We've been asked to bid on a framework tender from public building and rail station departments. Their glazing crews need a battery-powered vacuum lifter that hangs from a crane hook and carries panes. Rating is 400 kg, upright and flat. The crane lifts, and one person tilts the pane through 90 degrees and turns it full circle by hand, with no more than 250 N at the edge of a 2.5 m pane. It must lock upright, flat and at a few tilts between, and at every 45 degrees of turn. Expect about 300 a year.

Panes run from 1.1 x 1.0 m to 2.5 m tall, may be bowed by 8 mm, and get picked up as much as 25 mm off their middle. The tall ones reach past the hook, whose block is 300 mm wide and mustn't touch the glass. Keep the hook within 1.2 m of the pane's middle, upright or flat, and the lifter under 90 kg. The grip has to hold twice the rated load at every tilt, down to the vacuum where the alarm sounds, and the tender wants each unit proof-loaded to twice its rating. Losing power must not drop a pane, and must give a warning. Work is on dry glass in dry weather.

It runs on 12 V, to suit their chargers, for an eight-hour shift with the pump on a quarter of the time. The crews own extension arms, 44 mm square with a 12 mm cross pin, and want to plug them in. Their depots must be able to change cup seals and batteries with hand tools. We're a steel fabrication shop: press tools don't pay at this number, simple hand-loaded moulds are our limit, and nobody here has time to fit parts by filing.

The designer's answer:

**What the pane asks of the grip**

The pane weighs 400 × 9.81 = 3.92 kN. Flat, it pulls straight off the cups; upright, it hangs by friction, which I take as 0.5 on dry glass. Twice the load upright then needs 15.7 kN of suction. At 27 degrees off plumb, where pull and slip combine, it takes 1.118 times as much, 17.5 kN. I set the alarm at -70 kPa, so that is 0.25 m² of sealed area.

Four 250 mm cups, sealing on about 245, give 13.2 kN and hold only 1.7 times the load upright. Six would do, but need a third pair of arms. Four 300 mm cups sealing on 295 give 19.1 kN: 4.9 times the load flat and 2.4 upright. They sit on arms at 45 degrees and span 976 x 896 mm, inside the smallest pane.

**Keeping the hook off the glass**

A hook straight above the pane would hang level, but a 2.5 m pane reaches 1,250 mm above its middle and would meet the block. I put the lifting bolt 912 mm above the hub and 234 mm in front of the seated glass, which leaves 84 mm beside a 300 mm block.

The price is a lean. Hanging free, the rated pane swings under the hook and its top tips away by about 14 degrees (with half the glass's thickness, atan 240/912 is 14.7, less the effect of the lifter's own weight). A bolt only 600 mm above the hub would save headroom and lean about 21 degrees.

The boom is 80 x 40 x 5 tube in S355. Just above the fork the load line passes 0.29 m from it: 4.6 kN × 0.29 m = 1.33 kN m, over 12.9 cm³, is 103 MPa, and 108 with the direct pull. Yield is 355. The 16 mm lifting bolt is 42CrMo4, with a lock nut and split pin. A 2 t shackle carries 4.7 kN.

**Tilting 400 kg by hand**

A single hinge can't lie in the pane, where the weight is. Placed 60 mm in front of the frame and 62 above the hub, so that the flat pane ends under the hook, it stands 156 mm off the load line. That is 610 N m, or 490 N at the pane's edge.

Four links do better. Upright, their lines cross 105 mm behind the frame's face, almost in the glass. Flat, they cross almost above the hub, which has moved to within 27 mm of plumb under the bolt. Between the two, with the boom hanging free, the pane's middle sinks 60 mm, an average of 3.92 kN × 60 mm / 1.57 = 150 N m. I estimate a peak of 250 N m, or 200 N at the edge.

The upper links, 205 mm between pins, pull hardest when the pane is upright. Moments about the lower fork pin give 3.92 × 363 / 124 = 11.5 kN, and the frame's weight brings it to about 6.4 kN a side. A pane 25 mm off its middle raises one side to about 8.1. Links, fork and cheeks are 15 mm S355, laser-cut. Fork and cheeks are reamed in line after welding, so nothing needs fitting. The 16 mm hardened pins run in PTFE-lined bushes; shims take up the welded widths.

**Two locks that behave differently**

The tilt plunger enters one of five holes in a quadrant on the right lower link: 0, 20, 40, 60 and 90 degrees. At 50 mm radius, 250 N m puts at most 5 kN on its 12 mm tip, 44 MPa in shear. It has no parked position. An empty lifter rests on its upright stop and would look locked, yet a heavy pane would then fall toward flat. Dowels in the cheeks stop both lower links at each end.

The turn plunger enters eight slots at 92 mm radius. A pane 25 mm off centre gives 98 N m, or 1.1 kN on the tip. This one may be parked with a quarter turn, because turning past several slots is normal work.

**The hub**

Two sealed 6208 bearings stand 44 mm apart on a 40 mm spindle of 42CrMo4. With the pane upright the rear one takes 3.92 × 95 / 44 = 8.5 kN, against a catalogue static rating near 18. The outer rings turn under the load, so they are pressed in; the inner rings slide on and the nut clamps them. Flat, the frame hangs on the housing's solid front lip, not on the cap screws.

**A frame that is also the reservoir**

Extensions of 44 mm fix the arms: 50 mm square tube with a 2.5 wall has a 45 mm bore. The same tube, mitred into a 450 mm square and welded tight, holds 45² × 1,600 mm = 3.2 litres, so no separate tank is needed. Its screw bosses are blind to keep it tight.

An octagonal handle of 25 mm tube, open at the bottom, goes round the frame. Boxes are 1.5 mm DC01, laser-cut and folded, which needs no press tools.

**Cups**

The plates are A356 gravity die castings, with rim, groove and holes machined. The NBR seal stretches into the rim's groove, so a depot changes it by hand. Ribbed rubber rings under the plate take the friction and keep the glass from dishing. Each cup slides 10 mm with its cross pin against a spring, to follow a bow.

**Air and current stay on one side of the joint**

Boxes on the boom would need a rotary union and slip rings. I mount pump, valve, controls and batteries on the turning frame, so no hose or cable crosses the hub. The control panel turns with the pane.

Air runs from the cups through 8 mm hose to the manifold, filter, valve, reservoir, check valve and pump. The valve is bistable and stays as set without current. The vacuum switch starts the pump at -74 kPa and stops it at -78, short of the -85 that the pump can reach. The sounder draws from the batteries ahead of the main switch, or from a 9 V block. Two 9 Ah batteries work in parallel.

**Assembly and service**

Frame, boom, carrier and boxes are welded first, then machined and coated. Bearings go into the bare frame, then the boxes and cups. The linkage is built on its own; its spindle slides through the bearings and the nut goes on from behind. A battery comes out with its lid: four screws and a plug-in connector.

**Check against the brief**

- 400 kg, upright and flat: met by calculation, with grip factors of 2.4 plumb, 2.2 while the pane leans 14 degrees, and 4.9 flat.
- Twice the load at every tilt: not shown, as the margin hangs on my assumed friction. The worst is 27 degrees off plumb: 9.57 / (3.92 × 1.118) = 2.18 at -70 kPa. A pane 30 mm thick, held 25 mm off its middle, puts up to 20% more pull and 4% more slip on one cup: 19.1 / (3.92 × (0.454 × 1.20 + 0.891 × 1.04 / 0.5)) = 2.03. An alarm at -60 kPa would leave 1.87 at the middle, and less off it. Friction is to be tested; under 0.49 the cups must grow.
- Proof load: to be tested. The boom would see about 200 MPa, and the rear bearing 17 kN, or 19 under a pane 30 mm thick, which is close to or past its static rating. That rating marks a dent of a ten-thousandth of the ball's diameter, not a break, and handbooks allow up to twice it in a bearing turned slowly by hand. So the 6208 stays, if it still turns smoothly after the test.
- Hand force under 250 N: estimated at 200, and close to 250 with the pane 25 mm off its middle; to be tested. Missed for bringing the leaning pane plumb. Missed too for a safe way down: the pane is held by hand and let down from hole to hole. If it slips from the hand it can strike someone, so the linkage needs a hydraulic damper that brakes only toward flat; its force has to be worked out, and it adds some mass.
- Turning: met, 98 N m is 78 N at the edge. Locking: met flat, between and in turn. Upright it is missed, because a locked pane still swings back to its 14 degree lean when let go. I ask the buyer whether that may stand; if not, the boom must reach over the top edge of a tall pane, and the buyer must allow the hook more than 1.2 m from the pane's middle. Play is up to 0.6 degrees in tilt and 0.2 in turn, each way. The 25 mm offset is met.
- Pane sizes: met, with 500 - 448 - 25 = 27 mm to spare beside the cups. An 8 mm bow: 10 mm of float follows it, though a flat bowed pane may hang on two cups, which hold 2.4 times the load. At 45 degrees, with all the pull and half the slip, those two hold 9.57 / (3.92 × (0.707 + 0.707)) = 1.73 times. That misses twice the load, unless the other two can be shown to take over the slip; otherwise larger cups are needed.
- Hook block: met, 84 mm clear, and over 60 with the cups pressed in and the pane bowed. Hook to pane: met, 1.00 m upright and 1.06 m flat.
- Mass under 90 kg: the pieces add up to about 79. That leaves 11 kg for the damper, sling and eyes, none of which is chosen yet, so the limit is not shown to be met until the lifter is weighed with them.
- Shift: not shown. Two hours at 5 A is 10 Ah of a nominal 18, but the controls' draw and the loss to cold and age are still to be worked out.
- Power loss: the warning is met, by the sounder. The pane stays held on the reservoir's vacuum, but how long depends on leakage, so this is not shown until tested.
- Extensions: the 44 mm bar has 1 mm of room. The holes for the 12 mm pin are 13 mm, because a 12 mm hole won't pass the pin once coated. That fit and the load on extended arms are to be tested.
- Depot changes, 12 V and 300 a year: met.

The weak spots are my own trades. Bringing the leaning pane plumb takes about 470 N at the lower edge of a 2.5 m pane (1.01 kN m over 2.16 m), so two people. The hook block leaves no cheap cure, so I ask the buyer whether a second person may help there, at about 235 N each. A pane 30 mm thick, gripped 25 mm below its middle, takes about 245 N each (1.05 kN m over 2.14 m), so this is to be tested too. All cups share one vacuum circuit, so on a building site the pane also needs a safety sling. It must come with each lifter and fasten to eyes on the turning frame, both sized to catch the rated pane at any tilt and turn. This is missed: how the sling runs round the pane, and the jerk it has to take, are still to be worked out. The boxes have open holes and suit dry weather only.

**Open points**

- Not yet in the model below, and needed before it is released: tilt damper, sling and eyes, and larger cups unless tests clear these for friction and for a bowed pane.
- The buyer must also agree to the second person and the lean before release. Without that, bringing the pane plumb and locking it there stay misses.

design.py (build123d, millimetres) builds the pieces and their assembly, and ends with product, the parts list, where each made piece names the folder of its shop programs. Its other words: bodies: what moves as one, the first standing still; joins: how the copies of a body hold; joints: a tree, each at 0 in the pose drawn; after: joints that move first; holds_by: the pair that keeps a setting, or hand, or load; stops: copies that meet at the end of a range; loops: pins that close a linkage; springs: their two ends; cables: drawn only; order: each copy with the way it comes from, and how far; show: about six seconds of the product at work; stands: false if it is held, hung or bolted down; mounted: what a wall, door or bench holds; carries: the load of its use; yearly: how many are made in a year; spec: the ratings, loads, sizes and flows of such a product; turn: leaves its place by turning; tools: tool points with their payload. Part 1 of 3:

FILE: design.py
"""Crane-hung vacuum lifter for glass: four cups, 400 kg, tilted and turned by hand, 12 V pump."""

import math

from build123d import *


# Frame coordinates: origin on the hub's axis in the frame's front face, X right, Y up, Z away from the glass.
# Linkage coordinates: the same origin, first toward the glass, then up.
LEAD_IN, CENTRE_D = 0.5, 3
ADD, CUT = Mode.ADD, Mode.SUBTRACT
G14, G14_PITCH = 13.157, 1.337  # ISO 228 G1/4
G18, G18_PITCH = 9.728, 0.907  # ISO 228 G1/8


def polar(length, angle, start=(0, 0)):
    return start[0] + length * math.cos(math.radians(angle)), start[1] + length * math.sin(math.radians(angle))


# Boom
BOOM_W, BOOM_D, BOOM_R = 80, 40, 6
BOOM_WALL = 5  # 110 MPa under the rated pane
BOOM_FRONT, BOOM_FOOT, BOOM_TOP = -265, 108, 886
BOOM_BACK = BOOM_FRONT + BOOM_D
BOOM_CAP_T = 5
HEAD_T, HEAD_R, HEAD_ANGLE, HEAD_FOOT = 10, 27, 21, 790
LIFT, LIFT_D, LIFT_HOLE = (-122, 912), 16, 16.5
LIFT_HEAD_D, LIFT_HEAD_T, LIFT_KEY, LIFT_KEY_DEPTH, LIFT_PILOT_D, LIFT_PILOT_DEPTH = 24, 16, 14, 8, 14.25, 10
LIFT_GRIP = BOOM_W + 2 * HEAD_T + 0.5  # plain shank through both head plates
LIFT_THREAD, LIFT_PITCH, LIFT_THREAD_L, LIFT_RELIEF_D, LIFT_RELIEF_W, LIFT_WASHER_T = 12, 1.75, 26, 9.5, 3, 2.5
SPLIT_PIN_HOLE, SPLIT_PIN_WIRE, SPLIT_PIN_AT = 3.2, 1.4, 19  # for an ISO 1234 split pin
SHACKLE_BAR, SHACKLE_GAP, SHACKLE_EYE, SHACKLE_BOW, SHACKLE_RISE = 13, 21, 32, 23, 40
SHACKLE_SPACER_D, SHACKLE_SPACER_BORE, SHACKLE_SPACER_L = 28, 16.5, 15.5
PLATE_T, FORK_GAP, FORK_TOP, FORK_FOOT = 15, 120, 225, 38
FORK_OUTLINE = [(BOOM_FRONT, FORK_FOOT), (-231, FORK_FOOT), (-166, 176), (-211, FORK_TOP), (BOOM_FRONT, FORK_TOP)]
FORK_CORNER_R, FORK_TIP_R = 3, 15

# Four-bar tilt linkage
TILT, LOCK_TILTS = 90, (0, 20, 40, 60, 90)
UPPER_L, UPPER_ANGLE, LOWER_L, LOWER_ANGLE = 205, -35, 170, -15
FORK_UPPER, FORK_LOWER = (-205, 178), (-246, 55)
CHEEK_UPPER, CHEEK_LOWER = polar(UPPER_L, UPPER_ANGLE, FORK_UPPER), polar(LOWER_L, LOWER_ANGLE, FORK_LOWER)
LINK_W, LINK_CORNER_R = 38, 3
PIVOT_D, PIVOT_HEAD, PIVOT_PRESS, PIVOT_PLAY, PIVOT_L = 16, 21, 0.03, 0.05, 35.5
PIVOT_GROOVE_D, PIVOT_GROOVE_W, PIVOT_GROOVE_AT = 15.2, 1.1, 32.1  # for a DIN 471 circlip
PIVOT_CENTRE_D, PIVOT_CENTRE_DEPTH = 5, 6
BUSH_D, BUSH_L, BUSH_FLANGE_D, BUSH_FLANGE_T = 18, 12, 24, 1  # ISO 3547
SHIM_D, SHIM_T = 22, 1  # DIN 988, picked in steps of 0.1 to suit the plates and the welded widths
QUADRANT_R, LOCK_RADIUS, LOCK_ANGLE = 61, 50, -45  # lock quadrant behind the right cheek
STOP_D, STOP_HOLE, STOP_L, STOP_RADIUS = 12, 11.98, 30, 45  # stop dowels
FLAT_STOP_RADIUS = 53  # the left cheek's second dowel
CHEEK_OUTLINE = [(-105, -45), (-5, -45), (-5, 70), (-22, 86), (-155, 120)]
CHEEK_CORNER_R = 4
TILT_LOCK = polar(LOCK_RADIUS, LOCK_ANGLE, CHEEK_LOWER)


def link_swings(tilt):
    """The angles by which the upper and the lower link have risen at that tilt."""
    carrier = Vector(CHEEK_UPPER) - Vector(CHEEK_LOWER)
    carrier = carrier.rotate(Axis.Z, -tilt)
    span = Vector(FORK_LOWER) + carrier - Vector(FORK_UPPER)
    corner = math.acos((UPPER_L**2 + span.length**2 - LOWER_L**2) / (2 * UPPER_L * span.length))
    upper = math.degrees(math.atan2(span.Y, span.X) + corner)
    lower = Vector(polar(UPPER_L, upper, FORK_UPPER)) - carrier - Vector(FORK_LOWER)
    return upper - UPPER_ANGLE, math.degrees(math.atan2(lower.Y, lower.X)) - LOWER_ANGLE


UPPER_SWING, LOWER_SWING = link_swings(TILT)
QUADRANT_SWEEP = TILT + LOWER_SWING
LOCK_HOLES = [polar(LOCK_RADIUS, LOCK_ANGLE - LOWER_ANGLE - tilt - link_swings(tilt)[1], (LOWER_L, 0)) for tilt in LOCK_TILTS]
STOP_ANGLE = 180 - math.degrees(math.asin((LINK_W + STOP_D) / 2 / STOP_RADIUS))
QUADRANT_END = STOP_ANGLE - QUADRANT_SWEEP - math.degrees(math.asin(STOP_D / 2 / STOP_RADIUS))
STOP = polar(STOP_RADIUS, STOP_ANGLE + LOWER_ANGLE, CHEEK_LOWER)
FLAT_STOP = polar(FLAT_STOP_RADIUS, 180 + LOWER_ANGLE + QUADRANT_SWEEP + math.degrees(math.asin((LINK_W + STOP_D) / 2 / FLAT_STOP_RADIUS)), CHEEK_LOWER)

# Carrier and hub
BASE_T, BASE_FRONT, BASE_FOOT, BASE_SHOULDER, BASE_TONGUE_R = 20, 19, -45, 45, 20
BASE_BEVEL = 6  # takes the front seam to each cheek, which is dressed flush for the quadrant; the back seam is a fillet
BASE_BORE, PILOT_FIT, PILOT_L = 42, 0.01, BASE_T - 1
BEARING_BORE, BEARING_D, BEARING_W, BEARING_GAP = 40, 80, 18, 26  # 6208-2RS C3: 0.015 to 0.033 of play, of which the press takes 0.014
FRONT_BEARING = -13
REAR_BEARING = FRONT_BEARING - BEARING_W - BEARING_GAP
BEARING_END = REAR_BEARING - BEARING_W
# The housing turns under the load, so the outer rings are pressed in (N7); the inner rings slide on (g6) and the nut clamps them
HOUSING_BORE, SPINDLE_D = BEARING_D - 0.02, BEARING_BORE - 0.02
SPINDLE_HEAD_D, SPINDLE_HEAD_T, SPINDLE_L, SPINDLE_PCD = 70, 8, 107, 56
SPINDLE_RELIEF_D, SPINDLE_RELIEF_W, SPINDLE_PITCH, SPINDLE_FILLET = 37.6, 2.5, 1.5, 1.2
SPINDLE_SEAT = BASE_FRONT - BEARING_END - SPINDLE_RELIEF_W - 1  # the relief ends inside the rear bearing, so the tab washer lies on the full thread
KEYWAY_W, KEYWAY_DEPTH, KEYWAY_L = 6.4, 2.7, 18  # for an MB8 tab washer
TAB_WASHER_T, HUB_NUT_T = 1.25, 9
SPACER_D, SPACER_BORE, OUTER_SPACER_D, OUTER_SPACER_BORE = 50, 40.2, BEARING_D - 0.2, 72
SPACER_COLLAR_D, SPACER_COLLAR_W = OUTER_SPACER_BORE - 0.6, 4
FRONT_SPACER_L = BASE_FRONT - BASE_T - FRONT_BEARING
HOUSING_D, HOUSING_COLLAR_D, HOUSING_COLLAR_T, HOUSING_LIP_D = 100, 108, 5, 70
HOUSING_FRONT, HOUSING_BACK, HOUSING_PCD, HOUSING_TAP = -8, -78, 90, 13
CAP_FLANGE_T, CAP_DOME_D, CAP_H, CAP_WALL = 5, 72, 15, 3

# Spring plungers
LOCK_TRAVEL, LOCK_REACH, LOCK_SEAT_D, LOCK_PRESS, LOCK_BARREL_D, LOCK_NOSE_D = 13, 11, 20, 0.035, 24, 19.6
LOCK_BORE, LOCK_PLAY, LOCK_POCKET_D, LOCK_STEM_D, LOCK_STEM_HOLE, LOCK_END_WALL = 14, 0.15, 12, 9, 9.3, 3
LOCK_SPRING_D, LOCK_SPRING_WIRE, LOCK_SPRING_L, LOCK_SPRING_FREE, LOCK_SPRING_COILS = 11.5, 1, 26, 33, 7
LOCK_STEM_L, LOCK_TAP = LOCK_END_WALL + LOCK_SPRING_L, 10
TILT_BARREL = 43
TILT_SLEEVE_L, TILT_HOLE, TILT_TIP_D = TILT_BARREL + PLATE_T, 13, 12  # the play lets the tip in where the stop meets a laser-cut edge
TURN_BARREL, TURN_SLEEVE_L, TURN_TIP_D, TURN_LOCK_R = 68, 104, 10, 92
KNOB_D, KNOB_POCKET_D, KNOB_SKIRT, KNOB_TOP, KNOB_EDGE = 38, 24.5, 22, 8, 3
KNOB_COVE_R, KNOB_COVE_DEPTH, KNOB_COVE_AT = 9, 3, -6  # for the fingertips
PARK_D, PARK_L, PARK_SEAT, PARK_HOLE, PARK_AT, PARK_TURN = 3, 20, 2.98, 3.4, 9, 90  # the turn lock's knob, pulled and given a quarter turn, stays out
PARK_DIMPLE = PARK_L - KNOB_TOP - LOCK_REACH

# Frame: its ring of tubes is welded tight and is the vacuum reservoir
FRAME, TUBE, TUBE_WALL, TUBE_R = 450, 50, 2.5, 4
RAIL_AT = (FRAME - TUBE) / 2
FACE_T, FACE_FRONT, FACE_HOLE = 8, -20, HOUSING_D + 0.3
SLOT_COUNT, SLOT_W, SLOT_FROM, SLOT_TO = 8, TURN_TIP_D + 0.6, 78, 98  # the play is for a laser-cut, powder-coated slot
END_SCREW_PITCH, SIDE_SCREW_PITCH = 150, 84
SCREW_BOSS_D, SCREW_BOSS_L, SCREW_BOSS_TAP = 14, 18, 11  # blind, to keep the reservoir tight
PORT_BOSS_D, PORT_BOSS_L, TANK_PORT_X = 24, 12, 123
DRAIN = (0, -RAIL_AT, TUBE_WALL - TUBE - PORT_BOSS_L)  # its boss is flush with the reservoir's inside
BOSS_PLAY, WELD_CHAMFER = 0.2, 2  # the seam is dressed flush under the brackets
ARM_ROOT, ARM_ANGLE, ARM_L = (FRAME / 2, 185), 45, 280
POST_AT, CUP_AT, CLAMP_AT, EXTENSION_PIN_AT = 110, 160, 198, 225
CLAMP_HOLE, EXTENSION_PIN_HOLE, WELD_NUT_D, WELD_NUT_T = 9, 13, 19, 8  # the pin is 12 mm; the play is for the coating
HANDLE_D, HANDLE_WALL, HANDLE_BEND_R, HANDLE_HALF, HANDLE_Z, HANDLE_END = 25, 1.5, 75, 400, 78, 348
HANDLE_DIAGONAL = sum(polar(POST_AT, ARM_ANGLE, ARM_ROOT))
HANDLE_CORNER = HANDLE_DIAGONAL - HANDLE_HALF
HANDLE_HALF_PATH = [(HANDLE_DIAGONAL - HANDLE_END, -HANDLE_END), (HANDLE_HALF, -HANDLE_CORNER), (HANDLE_HALF, HANDLE_CORNER), (HANDLE_CORNER, HANDLE_HALF)]
HANDLE_PATH = HANDLE_HALF_PATH + [(-x, y) for x, y in reversed(HANDLE_HALF_PATH)]
POST_W, POST_D, POST_WALL, POST_R, POST_L = 50, 25, 2, 3, 70
PEG_D, PEG_L, PEG_FROM_POST = 15, 33, 67
GUIDE_WIRE, GUIDE_W, GUIDE_H, GUIDE_BEND_R, GUIDE_AT = 4, 38, 22, 6, 70
GUIDE_PATH = [(-GUIDE_W / 2, 0, 0), (-GUIDE_W / 2, 0, -GUIDE_H), (GUIDE_W / 2, 0, -GUIDE_H), (GUIDE_W / 2, 0, 0)]

# Cups
CUP_D, CUP_FACE, GLASS, CUP_FLOAT = 300, -82, -117, 10
CUP_PLATE_D, CUP_PLATE_T, CUP_BAND_W, CUP_BAND_DROP = 276, 8, 20, 5
CUP_RIM_H, CUP_RIM_T, CUP_BOSS_D, CUP_BOSS_H, CUP_FILLET, CUP_DRAFT = 23, 14, 36, 26, 4, 2  # underside
CUP_GROOVE_FROM, CUP_GROOVE_W, CUP_GROOVE_DEPTH = 9, 5, 2.5
EAR_GAP, EAR_T, EAR_FOOT, EAR_R = 51, 18, 86, 22
CUP_PIN_Z, CUP_PORT_AT = -28, 65
CUP_PIN_HOLE, CUP_PIN_D, CUP_PIN_HEAD_D, CUP_PIN_HEAD_T, CUP_PIN_GRIP, CUP_PIN_END = 12, 11.85, 20, 4, 85.5, 4
CUP_CLIP_GROOVE_D, CUP_CLIP_GROOVE_W = 10, 1.25  # for a DIN 6799 clip
CUP_SLOT_W = CUP_PIN_HOLE + 0.4  # behind the ears
STEM_D, STEM_H, STEM_HOLE, STEM_COLLAR_D, STEM_COLLAR_T = 20, 39, 20.75, 32, 3
STEM_THREAD, STEM_PITCH, STEM_THREAD_L, STEM_RELIEF_D, STEM_RELIEF_W, STEM_TAP, STEM_DRILL = 12, 1.25, 15, 10, 2, 17, 19
STEM_BAR_HOLE, STEM_BAR_AT = 5, 18
CUP_SPRING_D, CUP_SPRING_WIRE, CUP_SPRING_FREE, CUP_SPRING_COILS = 28, 2.5, 37, 3.5
CUP_SPRING_L = -TUBE - CUP_FACE - STEM_COLLAR_T
SEAL_TOP_T, SEAL_ROOT_T, SEAL_LIP_T, SEAL_GRIP = 5, 7, 1.5, 1
RING_D, SUPPORT_D, RING_W, RING_SEAT, RING_T, RING_RIB_W, RING_RIB_H = 270, 104, 11, 2, 6, 4, 3  # friction and support rings
RING_BORE, AIR_GROOVES, AIR_GROOVE_W = RING_D - 2 * RING_W, 6, 4

HUB_HEIGHT = polar(CUP_AT, ARM_ANGLE, ARM_ROOT)[1] + CUP_D / 2

# Boxes: length along the rail, height from the rail, front and back
SHEET_T, SHEET_R, CORNER_GAP = 1.5, 1.5, 0.2
BRACKET_T, BRACKET_R, BRACKET_LEG, BRACKET_CORNER_R = 3, 3, 45, 5
BOX_AT = FRAME / 2 + BRACKET_T
PUMP_BOX = (300, 175, 45, -75)
CONTROL_BOX = (300, 179, 25, -75)
BATTERY_BOX = (196, 117, 42, -66)
BEVEL_H, BEVEL_ANGLE = 31, 40
PUMP_BRACKET, CONTROL_BRACKET, BATTERY_BRACKET = (208, 42), (262, 48), (134, 45)
VENT_D, VENT_PITCH, VENT_AT = 4, 200, 10
TAB, TAB_T, TAB_HOLE_AT, TAB_CORNER = 18, 4, 10, 5  # lids and their tabs
LID_CORNER_R = 2
M4_CLEAR, M5_CLEAR, M6_CLEAR, M5_SINK = 4.5, 5.5, 6.6, 11.2
GLAND_D, GLAND_HOLE, GROMMET_HOLE, CABLE_D, WIRE_D, BATTERY_WIRE_D, SENSOR_CABLE_D = 20, 20.4, 12, 8, 2, 3, 3.5
HOSE_D, HOSE_BORE, HOSE_BEND_R, HOSE_Z, CABLE_Z = 8, 5, 20, -63, -54.5  # hoses and cables
ELBOW_H, ELBOW_REACH, SOCKET_DEPTH, STRAIGHT_L, CHECK_VALVE_L = 19, 24, 14, 20, 42

# Pump box
PUMP_GLAND, CHARGE_SOCKET, SOCKET_D = (277, 20), (371, -6), 12
FLOOR = BOX_AT + SHEET_T
FLOOR_SCREW_X, FLOOR_SCREW_Z = 58, 15
CHASSIS_T, CHASSIS_R, CHASSIS_L, CHASSIS_H, CHASSIS_FRONT, CHASSIS_BACK = 2, 2, 220, 120, 40, -47
UPSTAND = CHASSIS_FRONT - CHASSIS_T
STUD_HOLE, CLINCH_HOLE, STANDOFF_HOLE = 4, 6.4, 4.2
MOUNT_D, MOUNT_H = 15, 15
PUMP_AT = (-65, FLOOR + CHASSIS_T + MOUNT_H, -6)
PUMP_FEET = [(x, z) for x in (-15, 75) for z in (-32, 32)]
PUMP_FOOT_T, PUMP_INLET = 3, (-TANK_PORT_X + ELBOW_H - PUMP_AT[0], 72, 16)
PUMP_AXIS, PUMP_TAIL, PUMP_LEADS = 32, 100, 6
VALVE_AT, VALVE_HALF, VALVE_T, VALVE_STROKE, VALVE_SCREWS = (84, 325, UPSTAND - 12), 20, 24, 8, [(-12, 13), (12, 13)]
FILTER_HALF, NIPPLE_HEX = 20, 5
FILTER_AT = (VALVE_AT[0] - VALVE_HALF - NIPPLE_HEX - FILTER_HALF, *VALVE_AT[1:])
STRIP_AT, STRIP_L, STRIP_H, STRIP_SCREW_PITCH, STRIP_FOOT = (68, PUMP_GLAND[0], UPSTAND), 80, 22, 70, 6
STRIP_POLES = [(k - 2.5) * 9.5 for k in range(6)]
MANIFOLD_L, MANIFOLD_H, MANIFOLD_T, GALLERY_AT, PORT_DRILL, PORT_TAP, BRANCH_D = 164, 40, 20, 22, 8.8, 8, 6
UPPER_OUTLET, LOWER_OUTLET, MANIFOLD_SCREW_X, MANIFOLD_TAP = 64, 40, 20, 10
OUTLETS = [UPPER_OUTLET, -UPPER_OUTLET, LOWER_OUTLET, -LOWER_OUTLET, 0]
OUTLET_HOLE, TANK_HOLE = 17, 22

# Control box
METER_AT, METER_W, METER_H, METER_BODY = (-38, -280), 104, 51, (96, 44, 30)
SENSOR_AT, SENSOR_W, SENSOR_BODY, SENSOR_DEPTH = (80, -280), 30, 28, 24
BUTTON_Y, BUTTON_PITCH, BUTTON_D, BUTTON_THREAD, BUTTON_HOLE, BUTTON_DEPTH, BUTTON_TRAVEL = -344, 80, 30, 22, 22.5, 40, 2.5
CABLE_ENTRIES = [(1, -245), (1, -275), (-1, -245)]
ENTRY_Z, TIE_W, TIE_T, WIRE_LOOP = -25, 3.6, 1.2, 42  # cable ties and service loops
MAIN_SWITCH, ROCKER_HOLE = (-330, -30), (19.4, 13.1)  # on the far side
BOARD_AT, BOARD_L, BOARD_W, BOARD_T, BOARD_CORNER_R, BOARD_HOLE = (-30, -315), 150, 90, 1.6, 2, 3.2
BOARD_SCREWS = [(x, y) for x in (-70, 70) for y in (-40, 40)] + [(0, 20), (0, -20)]
STANDOFF_L, PLUG_PITCH, PLUG_DEPTH, PLUG_H, PLUG_ENTRY = 10, 5.08, 10, 22, 15
BOARD_Z = CONTROL_BOX[3] - SHEET_T + STANDOFF_L
# Plugs: poles, place on the board, and the turn that faces their wire entry (-Y) outward
PLUGS = {
    "J1": (2, (68, -5), 90),  # right battery
    "J2": (2, (-36, 38), 180),  # left battery
    "J3": (2, (-68, -15), -90),  # main switch
    "J4": (6, (30, 38), 180),  # pump box
    "J5": (2, (-8, 38), 180),  # meter
    "J6": (4, (68, 23), 90),  # vacuum switch
    "J7": (2, (30, -38), 0),  # suction button
    "J8": (2, (54, -38), 0),  # release button
    "J9": (2, (-50, -38), 0),  # sounder
}

# Battery boxes, along the rail, out from it and in depth
BATTERY_GLAND = (85, 15)
BATTERY_L, BATTERY_H, BATTERY_T, BATTERY_AT = 151, 94, 65, 6  # 12 V 9 Ah
BATTERY_MID = BATTERY_AT + BATTERY_H / 2
BATTERY_POLES = [(47, -18), (47, -44)]
BATTERY_VENTS = [(12 * k, BOX_AT + 108) for k in range(-2, 3)]  # in the lid
STRAP_W, STRAP_FOOT, STRAP_STUD_PITCH, STRAP_PLAY, STRAP_LIP_W, STRAP_LIP_H = 56, 16, 174, 2, 40, 20
PAD_T, PAD_SQUEEZED, PAD_L, PAD_CORNER_R = 6, 4, 140, 3
BUFFER_L, BUFFER_W, BUFFER_T, BUFFER_AT = 36, 10, 3, 57  # foam that takes up the battery's tolerance
STRAP_H, STRAP_LEG = BATTERY_T + PAD_SQUEEZED + SHEET_T, BATTERY_L / 2 + STRAP_PLAY + SHEET_T
LEDGE_W, LEDGE_L, LEDGE_FROM, LEDGE_PLAY = 40, 54, 8, 0.8  # carries the battery once its lid is unscrewed
LEDGE_H = BATTERY_BOX[0] / 2 - SHEET_T - STRAP_LEG - LEDGE_PLAY
PULL_W, PULL_H, PULL_OUT = 60, 20, 5  # the battery lid's pull tab
COUPLER_L, COUPLER_W, COUPLER_T, COUPLER_AT, COUPLER_SCREW_PITCH = 72, 34, 16, 60, 44
BREAKER_DEPTH = 34


# ---------------------------------------------------------------- features


def rod(d, z0, z1, mode=ADD):
    with Locations((0, 0, (z0 + z1) / 2)):
        Cylinder(d / 2, abs(z1 - z0), mode=mode)


def block(x, y, z0, z1, mode=ADD):
    with Locations((0, 0, (z0 + z1) / 2)):
        Box(x, y, abs(z1 - z0), mode=mode)


def hexagon(across_flats, z):
    with BuildSketch(Plane.XY.offset(z)) as section:
        RegularPolygon(across_flats / 2, 6, major_radius=False)
    return section.sketch


def half_section(points):
    """The half section of a round piece, from (diameter, z) points."""
    with BuildSketch(Plane.XZ) as section:
        with BuildLine():
            Polyline([(d / 2, z) for d, z in points], close=True)
        make_face()
    return section.sketch


def centre_hole(z, way):
    """The end of a half section in a 60 degree centre."""
    return [(CENTRE_D, z), (0, z + way * CENTRE_D / 2 / math.tan(math.radians(30)))]


def ring_section(outside, bore, length, edge=0.3):
    return half_section([(bore + 2 * edge, 0), (outside - 2 * edge, 0), (outside, edge), (outside, length - edge),
                         (outside - 2 * edge, length), (bore + 2 * edge, length), (bore, length - edge), (bore, edge)])


def tube_section(plane, width, depth, wall, radius):
    with BuildSketch(plane) as section:
        RectangleRounded(width, depth, radius)
        RectangleRounded(width - 2 * wall, depth - 2 * wall, radius - wall, mode=CUT)
    return section.sketch


def bent_section(plane, points, thickness, radius):
    """Sheet that lies to the right of the line through the points, bent at each of them."""
    corners = [Vector(p) for p in points]
    ways = [(b - a).normalized() for a, b in zip(corners, corners[1:])]
    rights = [Vector(w.Y, -w.X) for w in ways]
    mitres = [rights[0], *((a + b) / (1 + a.dot(b)) for a, b in zip(rights, rights[1:])), rights[-1]]
    with BuildSketch(plane) as section:
        with BuildLine():
            FilletPolyline([p + m * thickness / 2 for p, m in zip(corners, mitres)], radius=radius + thickness / 2)
        trace(line_width=thickness)
    return section.sketch


def aim(at, along, across=None):
    return Location(Plane(origin=at, z_dir=along, x_dir=across))


def swept(points, bend_radius, outside, bore=0):
    """Tube, hose or wire along a line with rounded corners."""
    with BuildPart() as part:
        with BuildLine() as path:
            FilletPolyline(points, radius=bend_radius)
        with BuildSketch(Plane(origin=points[0], z_dir=Vector(points[1]) - Vector(points[0]))):
            Circle(outside / 2)
            if bore:
                Circle(bore / 2, mode=CUT)
        sweep(path=path.wire())
    return part.part


def ring(outside, bore, length, edge=0.3):
    with BuildPart() as part:
        revolve(ring_section(outside, bore, length, edge), Axis.Z)
    return part.part


def sleeve(outside, bore, length):
    with BuildPart() as part:
        rod(outside, 0, length)
        rod(bore, 0, length, CUT)
    return part.part


def pivot_hole(at, head_z, way):
    """A reamed seat through a plate, countersunk for the pin's head at head_z."""
    with Locations(aim((*at, head_z), (0, 0, way))):
        CounterSinkHole(PIVOT_D / 2, PIVOT_HEAD / 2, 2 * PLATE_T, counter_sink_angle=90)


# ---------------------------------------------------------------- boom


def make_boom():
    with BuildPart() as part:
        extrude(tube_section(Plane.XY, BOOM_W, BOOM_D, BOOM_WALL, BOOM_R), BOOM_TOP - BOOM_FOOT + BOOM_D)
        split(bisect_by=Plane(origin=(0, 0, BOOM_TOP - BOOM_FOOT), z_dir=(0, *polar(1, 90 + HEAD_ANGLE))), keep=Keep.BOTTOM)
    return part.part


def make_boom_cap():
    with BuildPart() as part:
        with BuildSketch():
            RectangleRounded(BOOM_W - 1, round(BOOM_D / math.cos(math.radians(HEAD_ANGLE))), BOOM_R)
        extrude(amount=BOOM_CAP_T)
    return part.part


def make_head_plate():
    """Origin on the lifting bolt."""
    front, back, foot = BOOM_FRONT - LIFT[0], BOOM_BACK - LIFT[0], HEAD_FOOT - LIFT[1]
    rise, upright = math.tan(math.radians(HEAD_ANGLE)), HEAD_R / math.cos(math.radians(HEAD_ANGLE))
    with BuildPart() as part:
        with BuildSketch() as outline:
            Polygon((front, foot), (back, foot), (back, back * rise - upright), polar(HEAD_R, HEAD_ANGLE - 90),
                    polar(HEAD_R, HEAD_ANGLE + 90), (front, front * rise + upright), align=None)
            fillet(outline.vertices().filter_by_position(Axis.X, front - 1, back + 1), 3)
            Circle(HEAD_R)
            Circle(LIFT_HOLE / 2, mode=CUT)
        extrude(amount=HEAD_T)
    return part.part


def make_fork_spacer():
    with BuildPart() as part:
        block((FORK_GAP - BOOM_W) / 2, BOOM_D, 0, FORK_TOP - BOOM_FOOT)
    return part.part


def fork_outline():
    with BuildSketch() as outline:
        Polygon(*FORK_OUTLINE, align=None)
        corners = outline.vertices().sort_by(Axis.X)
        fillet(corners[:-1], FORK_CORNER_R)
        fillet(outline.vertices().sort_by(Axis.X)[-1], FORK_TIP_R)
    return outline.sketch


def make_right_fork_plate():
    with BuildPart() as part:
        extrude(fork_outline(), PLATE_T)
        pivot_hole(FORK_UPPER, 0, -1)
        pivot_hole(FORK_LOWER, PLATE_T, 1)
    return part.part


def make_left_fork_plate():
    with BuildPart() as part:
        add(mirror(make_right_fork_plate(), Plane.XY.offset(PLATE_T / 2), mode=Mode.PRIVATE))
    return part.part


def make_lifting_bolt():
    """Origin under the head. The nut is tightened on the shank's shoulder, which leaves the shackle free, and a split pin keeps it."""
    relief, end = -LIFT_GRIP - LIFT_RELIEF_W, -LIFT_GRIP - LIFT_THREAD_L
    with BuildPart() as part:
        revolve(half_section([(0, LIFT_HEAD_T), (LIFT_HEAD_D - 2, LIFT_HEAD_T), (LIFT_HEAD_D, LIFT_HEAD_T - 1), (LIFT_HEAD_D, 0), (LIFT_D, 0),
                              (LIFT_D, 0.3 - LIFT_GRIP), (LIFT_D - 0.6, -LIFT_GRIP), (LIFT_RELIEF_D, -LIFT_GRIP), (LIFT_RELIEF_D, relief), (LIFT_THREAD, relief),
                              (LIFT_THREAD, end + 1.2), (LIFT_THREAD - 2.4, end), *centre_hole(end, 1)]), Axis.Z)
        rod(LIFT_PILOT_D, LIFT_HEAD_T, LIFT_HEAD_T - LIFT_PILOT_DEPTH, CUT)
        extrude(hexagon(LIFT_KEY, LIFT_HEAD_T), -LIFT_KEY_DEPTH, mode=CUT)
        with Locations(aim((0, 0, -LIFT_GRIP - SPLIT_PIN_AT), (1, 0, 0))):
            rod(SPLIT_PIN_HOLE, -LIFT_D, LIFT_D, CUT)
    return part.part


def make_split_pin():
    leg, eye, out = SPLIT_PIN_WIRE / 2 + 0.05, 2.2, LIFT_THREAD / 2 + SPLIT_PIN_WIRE / 2 + 0.3
    half = [(-out, 8), (-out, leg), (out - 0.9, leg), (out + 0.9, eye), (out + 5, eye)]
    return swept([(x, y, 0) for x, y in half] + [(x, -y, 0) for x, y in reversed(half)], 1.5, SPLIT_PIN_WIRE)


def make_shackle_spacer():
    return ring(SHACKLE_SPACER_D, SHACKLE_SPACER_BORE, SHACKLE_SPACER_L, LEAD_IN)


def make_shackle():
    leg = (SHACKLE_GAP + SHACKLE_BAR) / 2
    waist = SHACKLE_RISE - math.sqrt((2 * SHACKLE_BOW) ** 2 - (SHACKLE_BOW + leg) ** 2)
    turn = (SHACKLE_BOW + leg) / 2, (SHACKLE_RISE + waist) / 2
    with BuildPart() as part:
        with BuildLine(Plane.XZ) as path:
            Line((leg, 0), (leg, waist))
            TangentArc((leg, waist), turn, tangent=(0, 1))
            ThreePointArc(turn, (0, SHACKLE_RISE + SHACKLE_BOW), (-turn[0], turn[1]))
            TangentArc((-leg, waist), (-turn[0], turn[1]), tangent=(0, 1))
            Line((-leg, waist), (-leg, 0))
        with BuildSketch():
            with Locations((leg, 0)):
                Circle(SHACKLE_BAR / 2 - 0.2)
        sweep(path=path.wire())
        for side in (1, -1):
            with Locations(aim((0, 0, 0), (side, 0, 0))):
                rod(SHACKLE_EYE, SHACKLE_GAP / 2, SHACKLE_GAP / 2 + SHACKLE_BAR)
                rod(LIFT_D + 0.2, 0, BOOM_W, CUT)
    return part.part


# ---------------------------------------------------------------- linkage


def link_outline(length, quadrant=False):
    """Origin on the fork's pin."""
    with BuildSketch() as outline:
        with Locations((length / 2, 0)):
            RectangleRounded(length + LINK_W, LINK_W, LINK_CORNER_R)
        if quadrant:
            with BuildLine():
                CenterArc((length, 0), QUADRANT_R, 180, 180 + QUADRANT_END)
                Polyline(polar(QUADRANT_R, QUADRANT_END, (length, 0)), (length, 0), (length - QUADRANT_R, 0))
            make_face()
    return outline.sketch


def link(length, lock_holes=()):
    with BuildPart() as part:
        extrude(link_outline(length, bool(lock_holes)), PLATE_T)
        with Locations((0, 0), (length, 0)):
            Hole(BUSH_D / 2)
        for at in lock_holes:
            with Locations(at):
                Hole(TILT_HOLE / 2)
    return part.part


def make_upper_link():
    return link(UPPER_L)


def make_lower_link():
    return link(LOWER_L)


def make_lock_link():
    return link(LOWER_L, LOCK_HOLES)


def make_pivot_pin():
    """Origin on the head's face."""
    seat, journal, groove = PIVOT_D + PIVOT_PRESS, PIVOT_D - PIVOT_PLAY, PIVOT_GROOVE_AT
    head = PIVOT_HEAD - 2 * LEAD_IN
    with BuildPart() as part:
        revolve(half_section([(0, 0), (head, 0), (head, LEAD_IN), (seat, (PIVOT_HEAD - seat) / 2), (seat, PLATE_T - 1), (journal, PLATE_T),
                              (journal, PIVOT_L - LEAD_IN), (journal - 2 * LEAD_IN, PIVOT_L), (0, PIVOT_L)]), Axis.Z)
        revolve(half_section([(PIVOT_GROOVE_D, groove), (head, groove), (head, groove + PIVOT_GROOVE_W), (PIVOT_GROOVE_D, groove + PIVOT_GROOVE_W)]), Axis.Z, mode=CUT)
        rod(PIVOT_CENTRE_D, PIVOT_L - PIVOT_CENTRE_DEPTH, PIVOT_L, CUT)
    return part.part


def make_link_bush():
    with BuildPart() as part:
        rod(BUSH_FLANGE_D, 0, BUSH_FLANGE_T)
        rod(BUSH_D + 0.04, 0, BUSH_L)
        rod(PIVOT_D, 0, BUSH_L, CUT)
    return part.part


def make_shim():
    return sleeve(SHIM_D, PIVOT_D + 0.1, SHIM_T)


def make_circlip():
    with BuildPart() as part:
        with BuildSketch():
            with Locations((0, -0.5)):
                Circle(9.4)
            with Locations((2.7, 9.4), (-2.7, 9.4)):
                Circle(2.2)
                Circle(0.85, mode=CUT)
            Circle(PIVOT_GROOVE_D / 2, mode=CUT)
            with Locations((0, 10)):
                Rectangle(1.4, 8, mode=CUT)
        extrude(amount=1)
    return part.part


def make_stop_dowel():
    with BuildPart() as part:
        rod(STOP_D + 0.012, 0, STOP_L)
        chamfer(part.edges().filter_by(GeomType.CIRCLE), LEAD_IN)
    return part.part


# ---------------------------------------------------------------- carrier and hub


def cheek_outline():
    with BuildSketch() as outline:
        Polygon(*CHEEK_OUTLINE, align=None)
        fillet(outline.vertices(), CHEEK_CORNER_R)
    return outline.sketch


def cheek(inside, outside):
    """inside, outside: the heights of its two faces."""
    way = 1 if outside > inside else -1
    with BuildPart() as part:
        extrude(cheek_outline(), PLATE_T)
        pivot_hole(CHEEK_UPPER, inside, -way)
        pivot_hole(CHEEK_LOWER, outside, way)
        with Locations(STOP):
            Hole(STOP_HOLE / 2)
    return part.part


def make_right_cheek():
    with BuildPart() as part:
        add(cheek(0, PLATE_T))
        with Locations(TILT_LOCK):
            Hole(LOCK_SEAT_D / 2)
    return part.part


def make_left_cheek():
    with BuildPart() as part:
        add(cheek(PLATE_T, 0))
        with Locations(FLAT_STOP):
            Hole(STOP_HOLE / 2)
    return part.part


def base_outline():
    with BuildSketch() as outline:
        Polygon((-FORK_GAP / 2, BASE_FOOT), (FORK_GAP / 2, BASE_FOOT), (FORK_GAP / 2, BASE_SHOULDER), polar(BASE_TONGUE_R, 36, (0, TURN_LOCK_R)),
                polar(BASE_TONGUE_R, 144, (0, TURN_LOCK_R)), (-FORK_GAP / 2, BASE_SHOULDER), align=None)
        with Locations((0, TURN_LOCK_R)):
            Circle(BASE_TONGUE_R)
    return outline.sketch


def make_carrier_base():
    """Origin on its front face."""
    with BuildPart() as part:
        extrude(base_outline(), -BASE_T)
        with BuildSketch(Plane.XZ):
            with GridLocations(FORK_GAP, 0, 2, 1):
                RegularPolygon(BASE_BEVEL, 4)
        extrude(amount=TURN_LOCK_R, both=True, mode=CUT)
        CounterSinkHole(BASE_BORE / 2, BASE_BORE / 2 + 1, 2 * BASE_T, counter_sink_angle=90)
        with Locations((0, TURN_LOCK_R)):
            Hole(LOCK_SEAT_D / 2)
        with PolarLocations(SPINDLE_PCD / 2, 4, 45):
            Hole(6 / 2)
    return part.part


def make_spindle():
    """Origin under the head. Only its pilot is tight in the base; the journal and the thread's crests (6g) pass base and bearings freely."""
    relief, pilot = -SPINDLE_SEAT - SPINDLE_RELIEF_W, BASE_BORE + PILOT_FIT
    with BuildPart() as part:
        revolve(half_section([(0, SPINDLE_HEAD_T), (SPINDLE_HEAD_D - 2, SPINDLE_HEAD_T), (SPINDLE_HEAD_D, SPINDLE_HEAD_T - 1), (SPINDLE_HEAD_D, 0),
                              (pilot, 0), (pilot, 2 - PILOT_L), (SPINDLE_D, -PILOT_L), (SPINDLE_D, -SPINDLE_SEAT), (SPINDLE_RELIEF_D, -SPINDLE_SEAT),
                              (SPINDLE_RELIEF_D, relief), (BEARING_BORE, relief), (BEARING_BORE, 1 - SPINDLE_L), (BEARING_BORE - 2, -SPINDLE_L), (0, -SPINDLE_L)]), Axis.Z)
        fillet([e for e in part.edges().filter_by(GeomType.CIRCLE) if abs(e.arc_center.Z) < 0.01 and e.radius < SPINDLE_PCD / 2], SPINDLE_FILLET)
        with PolarLocations(SPINDLE_PCD / 2, 4, 45):
            Hole(M6_CLEAR / 2)
        with BuildSketch(Plane.XZ.offset(KEYWAY_DEPTH - BEARING_BORE / 2)):
            with Locations((0, -SPINDLE_L)):
                SlotOverall(2 * KEYWAY_L, KEYWAY_W, rotation=90)
        extrude(amount=-2 * KEYWAY_DEPTH, mode=CUT)
    return part.part


def make_front_spacer():
    return ring(SPACER_D, SPACER_BORE, FRONT_SPACER_L)


def make_inner_spacer():
    """Its collar keeps it in the middle of the outer spacer until the spindle is in."""
    with BuildPart() as part:
        rod(SPACER_D, 0, BEARING_GAP)
        rod(SPACER_COLLAR_D, (BEARING_GAP - SPACER_COLLAR_W) / 2, (BEARING_GAP + SPACER_COLLAR_W) / 2)
        rod(SPACER_BORE, 0, BEARING_GAP, CUT)
        ends = part.edges().filter_by(GeomType.CIRCLE).group_by(Axis.Z)
        chamfer(ends[0] + ends[-1], LEAD_IN)
    return part.part


def make_outer_spacer():
    return ring(OUTER_SPACER_D, OUTER_SPACER_BORE, BEARING_GAP)


def make_bearing_inner():
    return ring(52, BEARING_BORE, BEARING_W, 1)


def make_bearing_outer():
    with BuildPart() as part:
        revolve(ring_section(BEARING_D, 68, BEARING_W, 1), Axis.Z)
        rod(70, 1, BEARING_W - 1)
        rod(52.1, 0, BEARING_W, CUT)
    return part.part


def make_tab_washer():
    with BuildPart() as part:
        with BuildSketch():
            Circle(25)
            with PolarLocations(27, 13):
                Rectangle(8, 6)
            Circle(BEARING_BORE / 2 + 0.1, mode=CUT)
            with Locations((0, BEARING_BORE / 2)):
                Rectangle(6, 5)
        extrude(amount=-TAB_WASHER_T)
        with Locations((30.2, 0)):
            block(TAB_WASHER_T, 5, 0, -6)
    return part.part


def make_hub_nut():
    with BuildPart() as part:
        revolve(ring_section(58, BEARING_BORE, HUB_NUT_T), Axis.Z)
        with PolarLocations(29, 4):
            block(5, 6, 0, HUB_NUT_T, CUT)
    return part.part


def make_hub_housing():
    """Origin in the frame's front face. Its solid front lip carries the pane when it hangs flat."""
    collar = FACE_FRONT - FACE_T
    with BuildPart() as part:
        revolve(half_section([(HOUSING_LIP_D, HOUSING_FRONT), (HOUSING_D - 2, HOUSING_FRONT), (HOUSING_D, HOUSING_FRONT - 1), (HOUSING_D, collar), (HOUSING_COLLAR_D, collar),
                              (HOUSING_COLLAR_D, collar - HOUSING_COLLAR_T), (HOUSING_D, collar - HOUSING_COLLAR_T), (HOUSING_D, HOUSING_BACK + LEAD_IN), (HOUSING_D - 2 * LEAD_IN, HOUSING_BACK),
                              (HOUSING_BORE + 2, HOUSING_BACK), (HOUSING_BORE, HOUSING_BACK + 1), (HOUSING_BORE, FRONT_BEARING), (HOUSING_LIP_D, FRONT_BEARING)]), Axis.Z)
        with PolarLocations(HOUSING_PCD / 2, 4, 45):
            rod(5, HOUSING_BACK, HOUSING_BACK + HOUSING_TAP, CUT)
            rod(4.2, HOUSING_BACK, HOUSING_BACK + HOUSING_TAP + 3, CUT)
    return part.part


def make_hub_cap():
    """Origin on the face that meets the housing; the spigot clamps the outer rings."""
    spigot, room = BEARING_END - HOUSING_BACK, CAP_DOME_D - 2 * CAP_WALL
    with BuildPart() as part:
        revolve(half_section([(0, CAP_H), (CAP_DOME_D - 2, CAP_H), (CAP_DOME_D, CAP_H - 1), (CAP_DOME_D, CAP_FLANGE_T), (HOUSING_D - 2 * LEAD_IN, CAP_FLANGE_T),
                              (HOUSING_D, CAP_FLANGE_T - LEAD_IN), (HOUSING_D, 0), (OUTER_SPACER_D, 0), (OUTER_SPACER_D, LEAD_IN - spigot), (OUTER_SPACER_D - 2 * LEAD_IN, -spigot),
                              (OUTER_SPACER_BORE, -spigot), (room, 0), (room, CAP_H - CAP_WALL), (0, CAP_H - CAP_WALL)]), Axis.Z)
        with PolarLocations(HOUSING_PCD / 2, 4, 45):
            Hole(M5_CLEAR / 2)
    return part.part


# ---------------------------------------------------------------- locks


def lock_sleeve_outline(barrel, seat, length):
    """From the nose to the knob's end."""
    press = LOCK_SEAT_D + LOCK_PRESS
    nose = [(LOCK_NOSE_D, -length)] + [(LOCK_NOSE_D, -barrel - seat)] * (length > barrel + seat)
    return [*nose, (press, 1 - barrel - seat), (press, -barrel), (LOCK_BARREL_D, -barrel), (LOCK_BARREL_D, -LEAD_IN), (LOCK_BARREL_D - 2 * LEAD_IN, 0)]


def lock_sleeve(barrel, seat, length):
    """Origin on the end where the knob rests. The step in its bore ends the pull."""
    with BuildPart() as part:
        revolve(half_section([(0, -length), *lock_sleeve_outline(barrel, seat, length), (0, 0)]), Axis.Z)
        rod(LOCK_STEM_HOLE, 0, -length, CUT)
        rod(LOCK_POCKET_D, -LOCK_END_WALL, -length, CUT)
        rod(LOCK_BORE, LOCK_TRAVEL - LOCK_STEM_L, -length, CUT)
    return part.part


def make_tilt_sleeve():
    return lock_sleeve(TILT_BARREL, PLATE_T, TILT_SLEEVE_L)


def make_turn_sleeve():
    """The knob's pin runs in the hole beside the bore, or parks in the dimple."""
    with BuildPart() as part:
        add(lock_sleeve(TURN_BARREL, BASE_T, TURN_SLEEVE_L))
        for angle, depth in ((0, LOCK_TRAVEL), (PARK_TURN, PARK_DIMPLE)):
            with Locations(polar(PARK_AT, angle)):
                rod(PARK_HOLE, 0, -depth, CUT)
    return part.part


def lock_pin(length, tip):
    """Origin on the stem's end."""
    body, end = LOCK_BORE - LOCK_PLAY, -length - LOCK_REACH
    with BuildPart() as part:
        revolve(half_section([(0, 0), (LOCK_STEM_D - 0.6, 0), (LOCK_STEM_D, -0.3), (LOCK_STEM_D, -LOCK_STEM_L), (body, -LOCK_STEM_L), (body, -length),
                              (tip, -length), (tip, end + 1), (tip - 2, end), *centre_hole(end, 1)]), Axis.Z)
        rod(5, 0, -LOCK_TAP, CUT)
        rod(4.2, 0, -LOCK_TAP - 3, CUT)
    return part.part


def make_tilt_plunger():
    return lock_pin(TILT_SLEEVE_L, TILT_TIP_D)


def make_turn_plunger():
    return lock_pin(TURN_SLEEVE_L, TURN_TIP_D)


def make_lock_spring():
    return sleeve(LOCK_SPRING_D, LOCK_SPRING_D - 2 * LOCK_SPRING_WIRE, LOCK_SPRING_L)


def make_tilt_knob():
    """Origin on its inner floor. It has no rest, so the tilt lock springs back whenever it is let go."""
    with BuildPart() as part:
        rod(KNOB_D, -KNOB_SKIRT, KNOB_TOP)
        fillet(part.edges().sort_by(Axis.Z)[-1], KNOB_EDGE)
        chamfer(part.edges().sort_by(Axis.Z)[0], 1)
        with Locations((0, 0, KNOB_COVE_AT)):
            Torus(KNOB_D / 2 - KNOB_COVE_DEPTH + KNOB_COVE_R, KNOB_COVE_R, mode=CUT)
        rod(KNOB_POCKET_D, -KNOB_SKIRT, 0, CUT)
        with Locations((0, 0, KNOB_TOP)):
            CounterSinkHole(M5_CLEAR / 2, M5_SINK / 2, KNOB_D, counter_sink_angle=90)
    return part.part


def make_knob():
    """The turn lock's: the same knob, with a seat for the park pin."""
    with BuildPart() as part:
        add(make_tilt_knob())
        with Locations((PARK_AT, 0)):
            Hole(PARK_SEAT / 2)
    return part.part


def make_park_pin():
    with BuildPart() as part:
        rod(PARK_D, 0, PARK_L)
        chamfer(part.edges().filter_by(GeomType.CIRCLE), 0.3)
    return part.part


# ---------------------------------------------------------------- frame


def rail(screw_pitch, ports=()):
    """Along X, its outer side toward +Y."""
    with BuildPart() as part:
        extrude(tube_section(Plane.YZ, TUBE, TUBE, TUBE_WALL, TUBE_R), FRAME / 2 + 1, both=True)
        for side in (1, -1):
            split(bisect_by=Plane(origin=(side * RAIL_AT, 0, 0), z_dir=(side, -1, 0)), keep=Keep.BOTTOM)
        with GridLocations(screw_pitch, 0, 2, 1):
            rod(SCREW_BOSS_D, 0, TUBE, CUT)
        for x in ports:
            with Locations(aim((x, 0, 0), (0, 1, 0))):
                rod(PORT_BOSS_D, 0, TUBE, CUT)
    return part.part


def make_top_rail():
    return rail(END_SCREW_PITCH, (TANK_PORT_X, -TANK_PORT_X))


def make_bottom_rail():
    with BuildPart() as part:
        add(rail(END_SCREW_PITCH))
        rod(PORT_BOSS_D, 0, -TUBE, CUT)
    return part.part


def make_side_rail():
    return rail(SIDE_SCREW_PITCH)


def make_screw_boss():
    with BuildPart() as part:
        rod(SCREW_BOSS_D - BOSS_PLAY, -SCREW_BOSS_L, 0)
        chamfer(part.edges().sort_by(Axis.Z)[-1], WELD_CHAMFER)
        rod(6, 0, -SCREW_BOSS_TAP, CUT)
        rod(5, 0, -SCREW_BOSS_TAP - 3, CUT)
    return part.part


def make_port_boss():
    with BuildPart() as part:
        rod(PORT_BOSS_D - BOSS_PLAY, -PORT_BOSS_L, 0)
        chamfer(part.edges().sort_by(Axis.Z)[-1], WELD_CHAMFER)
        Hole(G14 / 2)
    return part.part


def make_face_plate():
    with BuildPart() as part:
        with BuildSketch():
            RectangleRounded(FRAME - 2 * TUBE, FRAME - 2 * TUBE, 2)
            Circle(FACE_HOLE / 2, mode=CUT)
            with PolarLocations((SLOT_FROM + SLOT_TO) / 2, SLOT_COUNT):
                SlotOverall(SLOT_TO - SLOT_FROM, SLOT_W, mode=CUT)
        extrude(amount=FACE_T)
    return part.part


def arm(hand):
    """Along X from its mitred root; the open end takes a 44 mm square extension."""
    with BuildPart() as part:
        extrude(tube_section(Plane.YZ.offset(-TUBE), TUBE, TUBE, TUBE_WALL, TUBE_R), ARM_L + TUBE)
        split(bisect_by=Plane(origin=(0, 0, 0), z_dir=(*polar(1, -hand * ARM_ANGLE), 0)), keep=Keep.TOP)
        with Locations((CLAMP_AT, 0)):
            rod(CLAMP_HOLE, 0, TUBE, CUT)
        with Locations((CUP_AT, 0)):
            rod(STEM_HOLE, 0, -TUBE, CUT)
        with BuildSketch(Plane.XZ):
            with Locations((EXTENSION_PIN_AT, 0)):
                Circle(EXTENSION_PIN_HOLE / 2)
            with Locations((CUP_AT, TUBE / 2 + CUP_PIN_Z + CUP_FLOAT / 2)):
                SlotOverall(CUP_FLOAT + CUP_PIN_D, CUP_SLOT_W, rotation=90)
        extrude(amount=TUBE, both=True, mode=CUT)
    return part.part


def make_rising_arm():
    return arm(1)


def make_falling_arm():
    return arm(-1)


def make_weld_nut():
    return ring(WELD_NUT_D, 8, WELD_NUT_T, LEAD_IN)


def make_post():
    with BuildPart() as part:
        extrude(tube_section(Plane.XY, POST_D, POST_W, POST_WALL, POST_R), POST_L)
        with Locations(aim((0, 0, HANDLE_Z), (0, 1, 0))):
            rod(HANDLE_D, -POST_W, POST_W, CUT)
    return part.part


def make_handle():
    return swept([(x, y, 0) for x, y in HANDLE_PATH], HANDLE_BEND_R, HANDLE_D, HANDLE_D - 2 * HANDLE_WALL)

def make_handle_plug():
    """Its three fins bend back in the tube."""
    bore = HANDLE_D - 2 * HANDLE_WALL
    with BuildPart() as part:
        rod(HANDLE_D, 0, 3)
        fillet(part.edges().sort_by(Axis.Z)[-1], 2)
        rod(bore - 3, -12, 0)
        for z in (-4, -8, -12):
            rod(bore + 0.4, z, z + 1)
        rod(bore - 5.4, -12, 1.5, CUT)
    return part.part


def make_peg():
    with BuildPart() as part:
        rod(PEG_D, 0, PEG_L)
        chamfer(part.edges().sort_by(Axis.Z)[-1], 1)
    return part.part


def make_hose_guide():
    return swept(GUIDE_PATH, GUIDE_BEND_R, GUIDE_WIRE)


# ---------------------------------------------------------------- cups

CUP_SLOPE = math.tan(math.radians(CUP_DRAFT))
CUP_PIN_H = CUP_PIN_Z - CUP_FACE
CUP_GROOVE_D = CUP_PLATE_D - 2 * CUP_GROOVE_DEPTH
CUP_RIM = [(CUP_PLATE_D - 2 * CUP_BAND_W, 0), (CUP_PLATE_D, -CUP_BAND_DROP), (CUP_PLATE_D, -CUP_GROOVE_FROM), (CUP_GROOVE_D, -CUP_GROOVE_FROM),
           (CUP_GROOVE_D, -CUP_GROOVE_FROM - CUP_GROOVE_W), (CUP_PLATE_D, -CUP_GROOVE_FROM - CUP_GROOVE_W), (CUP_PLATE_D, LEAD_IN - CUP_RIM_H),
           (CUP_PLATE_D - 2 * LEAD_IN, -CUP_RIM_H), (RING_D + 0.2, -CUP_RIM_H), (RING_D + 0.2, RING_SEAT - CUP_RIM_H)]


def cup_body(rim):
    """The dished plate out to that rim, with the rib for the support ring and two ears. Origin in the middle of its back, X along the arm."""
    lean, floor, bore = 2 * CUP_SLOPE * (CUP_RIM_H - CUP_PLATE_T), rim[-1][1], CUP_PLATE_D - 2 * CUP_RIM_T
    top, seat, rib_bore = CUP_PIN_H + EAR_R, RING_SEAT - CUP_RIM_H, SUPPORT_D - 2 * RING_W
    flank = math.degrees(math.acos(EAR_R / math.hypot(EAR_FOOT / 2, CUP_PIN_H)) - math.atan2(CUP_PIN_H, EAR_FOOT / 2))
    with BuildPart() as part:
        revolve(half_section([(0, 0), *rim, (bore + 2 * CUP_SLOPE * (-floor - CUP_RIM_H), floor), (bore - lean, -CUP_PLATE_T),
                              (SUPPORT_D + lean, -CUP_PLATE_T), (SUPPORT_D, seat), (rib_bore, seat), (rib_bore - lean, -CUP_PLATE_T),
                              (CUP_BOSS_D + 2 * CUP_SLOPE * (CUP_BOSS_H - CUP_PLATE_T), -CUP_PLATE_T), (CUP_BOSS_D, -CUP_BOSS_H), (0, -CUP_BOSS_H)]), Axis.Z)
        with BuildSketch(Plane.XZ):
            Polygon((-EAR_FOOT / 2, 0), (EAR_FOOT / 2, 0), polar(EAR_R, flank, (0, CUP_PIN_H)), polar(EAR_R, 180 - flank, (0, CUP_PIN_H)), align=None)
            with Locations((0, CUP_PIN_H)):
                Circle(EAR_R)
        ears = extrude(amount=EAR_GAP, both=True, mode=Mode.PRIVATE)
        with BuildSketch(Plane.YZ) as sides:
            with Locations((EAR_GAP / 2 + EAR_T / 2, 0), (-EAR_GAP / 2 - EAR_T / 2, 0)):
                Trapezoid(EAR_T, top + 1, 90 - CUP_DRAFT, align=(Align.CENTER, Align.MIN))
        add(ears & extrude(sides.sketch, EAR_FOOT, both=True, mode=Mode.PRIVATE))
        level = lambda edges, z: edges.filter_by_position(Axis.Z, z - 0.01, z + 0.01)
        fillet(level(part.edges().filter_by(GeomType.CIRCLE), -CUP_PLATE_T) + level(part.edges().filter_by(GeomType.LINE), 0).filter_by(lambda e: e.center().length < EAR_FOOT), CUP_FILLET)
    return part.part


def make_cup_plate():
    with BuildPart() as part:
        add(cup_body(CUP_RIM))
        with Locations(aim((0, 0, CUP_PIN_H), (0, 1, 0))):
            rod(CUP_PIN_HOLE, -EAR_FOOT, EAR_FOOT, CUT)
        rod(STEM_THREAD, 0, -STEM_TAP, CUT)
        rod(STEM_THREAD - STEM_PITCH, 0, -STEM_DRILL, CUT)
        with Locations((0, CUP_PORT_AT)):
            Hole(G14 / 2)
    return part.part


def seal_section():
    """From the bead over the top and down to the lip that meets the glass. The bead is moulded small, and presses on the groove's floor."""
    glass, bead = GLASS - CUP_FACE, [(d - 2 * SEAL_GRIP, z) for d, z in CUP_RIM[4:2:-1]]
    return [*bead, *CUP_RIM[2:0:-1], (CUP_PLATE_D + 2 * SEAL_TOP_T, -CUP_BAND_DROP), (CUP_PLATE_D + 2 * SEAL_ROOT_T, -CUP_RIM_H), (CUP_D, glass),
            (CUP_D - 2 * SEAL_LIP_T, glass), (CUP_PLATE_D, -CUP_RIM_H), CUP_RIM[5]]


def make_cup_seal():
    with BuildPart() as part:
        revolve(half_section(seal_section()), Axis.Z)
    return part.part


def ribbed_ring(outside):
    """Two ribs bear the glass; the grooves across them let the vacuum reach both sides."""
    bore, tip = outside - 2 * RING_W, -RING_T - RING_RIB_H
    ribs = [point for d in (outside, bore + 2 * RING_RIB_W) for point in ((d, -RING_T), (d - 1, tip), (d - 2 * RING_RIB_W + 1, tip), (d - 2 * RING_RIB_W, -RING_T))]
    with BuildPart() as part:
        revolve(half_section([(outside, 0), *ribs, (bore, 0)]), Axis.Z)
        with PolarLocations((outside - RING_W) / 2, AIR_GROOVES):
            block(2 * RING_W, AIR_GROOVE_W, tip, -RING_T, CUT)
    return part.part


def make_friction_ring():
    """Meets the glass once the lip has given way, and carries an upright pane by friction."""
    return ribbed_ring(RING_D)


def make_support_ring():
    """Keeps the vacuum from dishing the glass."""
    return ribbed_ring(SUPPORT_D)


def make_cup_stem():
    """Origin under the collar; the cross hole takes a tommy bar."""
    with BuildPart() as part:
        revolve(half_section([(0, STEM_H), (STEM_D - 2, STEM_H), (STEM_D, STEM_H - 1), (STEM_D, STEM_COLLAR_T), (STEM_COLLAR_D, STEM_COLLAR_T), (STEM_COLLAR_D, 0),
                              (STEM_RELIEF_D, 0), (STEM_RELIEF_D, -STEM_RELIEF_W), (STEM_THREAD, -STEM_RELIEF_W), (STEM_THREAD, 1 - STEM_THREAD_L),
                              (STEM_THREAD - 2, -STEM_THREAD_L), (0, -STEM_THREAD_L)]), Axis.Z)
        with Locations(aim((0, 0, STEM_BAR_AT), (1, 0, 0))):
            rod(STEM_BAR_HOLE, -STEM_D, STEM_D, CUT)
    return part.part


def make_cup_spring():
    return sleeve(CUP_SPRING_D, CUP_SPRING_D - 2 * CUP_SPRING_WIRE, CUP_SPRING_L)


def make_cup_pin():
    """Origin under the head."""
    groove, end = CUP_PIN_GRIP + CUP_CLIP_GROOVE_W, CUP_PIN_GRIP + CUP_PIN_END
    with BuildPart() as part:
        revolve(half_section([(0, -CUP_PIN_HEAD_T), (CUP_PIN_HEAD_D - 2, -CUP_PIN_HEAD_T), (CUP_PIN_HEAD_D, 1 - CUP_PIN_HEAD_T), (CUP_PIN_HEAD_D, 0), (CUP_PIN_D, 0),
                              (CUP_PIN_D, CUP_PIN_GRIP), (CUP_CLIP_GROOVE_D, CUP_PIN_GRIP), (CUP_CLIP_GROOVE_D, groove), (CUP_PIN_D, groove),
                              (CUP_PIN_D, end - LEAD_IN), (CUP_PIN_D - 2 * LEAD_IN, end), *centre_hole(end, -1)]), Axis.Z)
    return part.part


def make_cup_clip():
    with BuildPart() as part:
        with BuildSketch():
            Circle(10)
            Circle(CUP_CLIP_GROOVE_D / 2, mode=CUT)
            with Locations((10, 0)):
                Rectangle(20, 8.3, mode=CUT)
        extrude(amount=1.2)
    return part.part
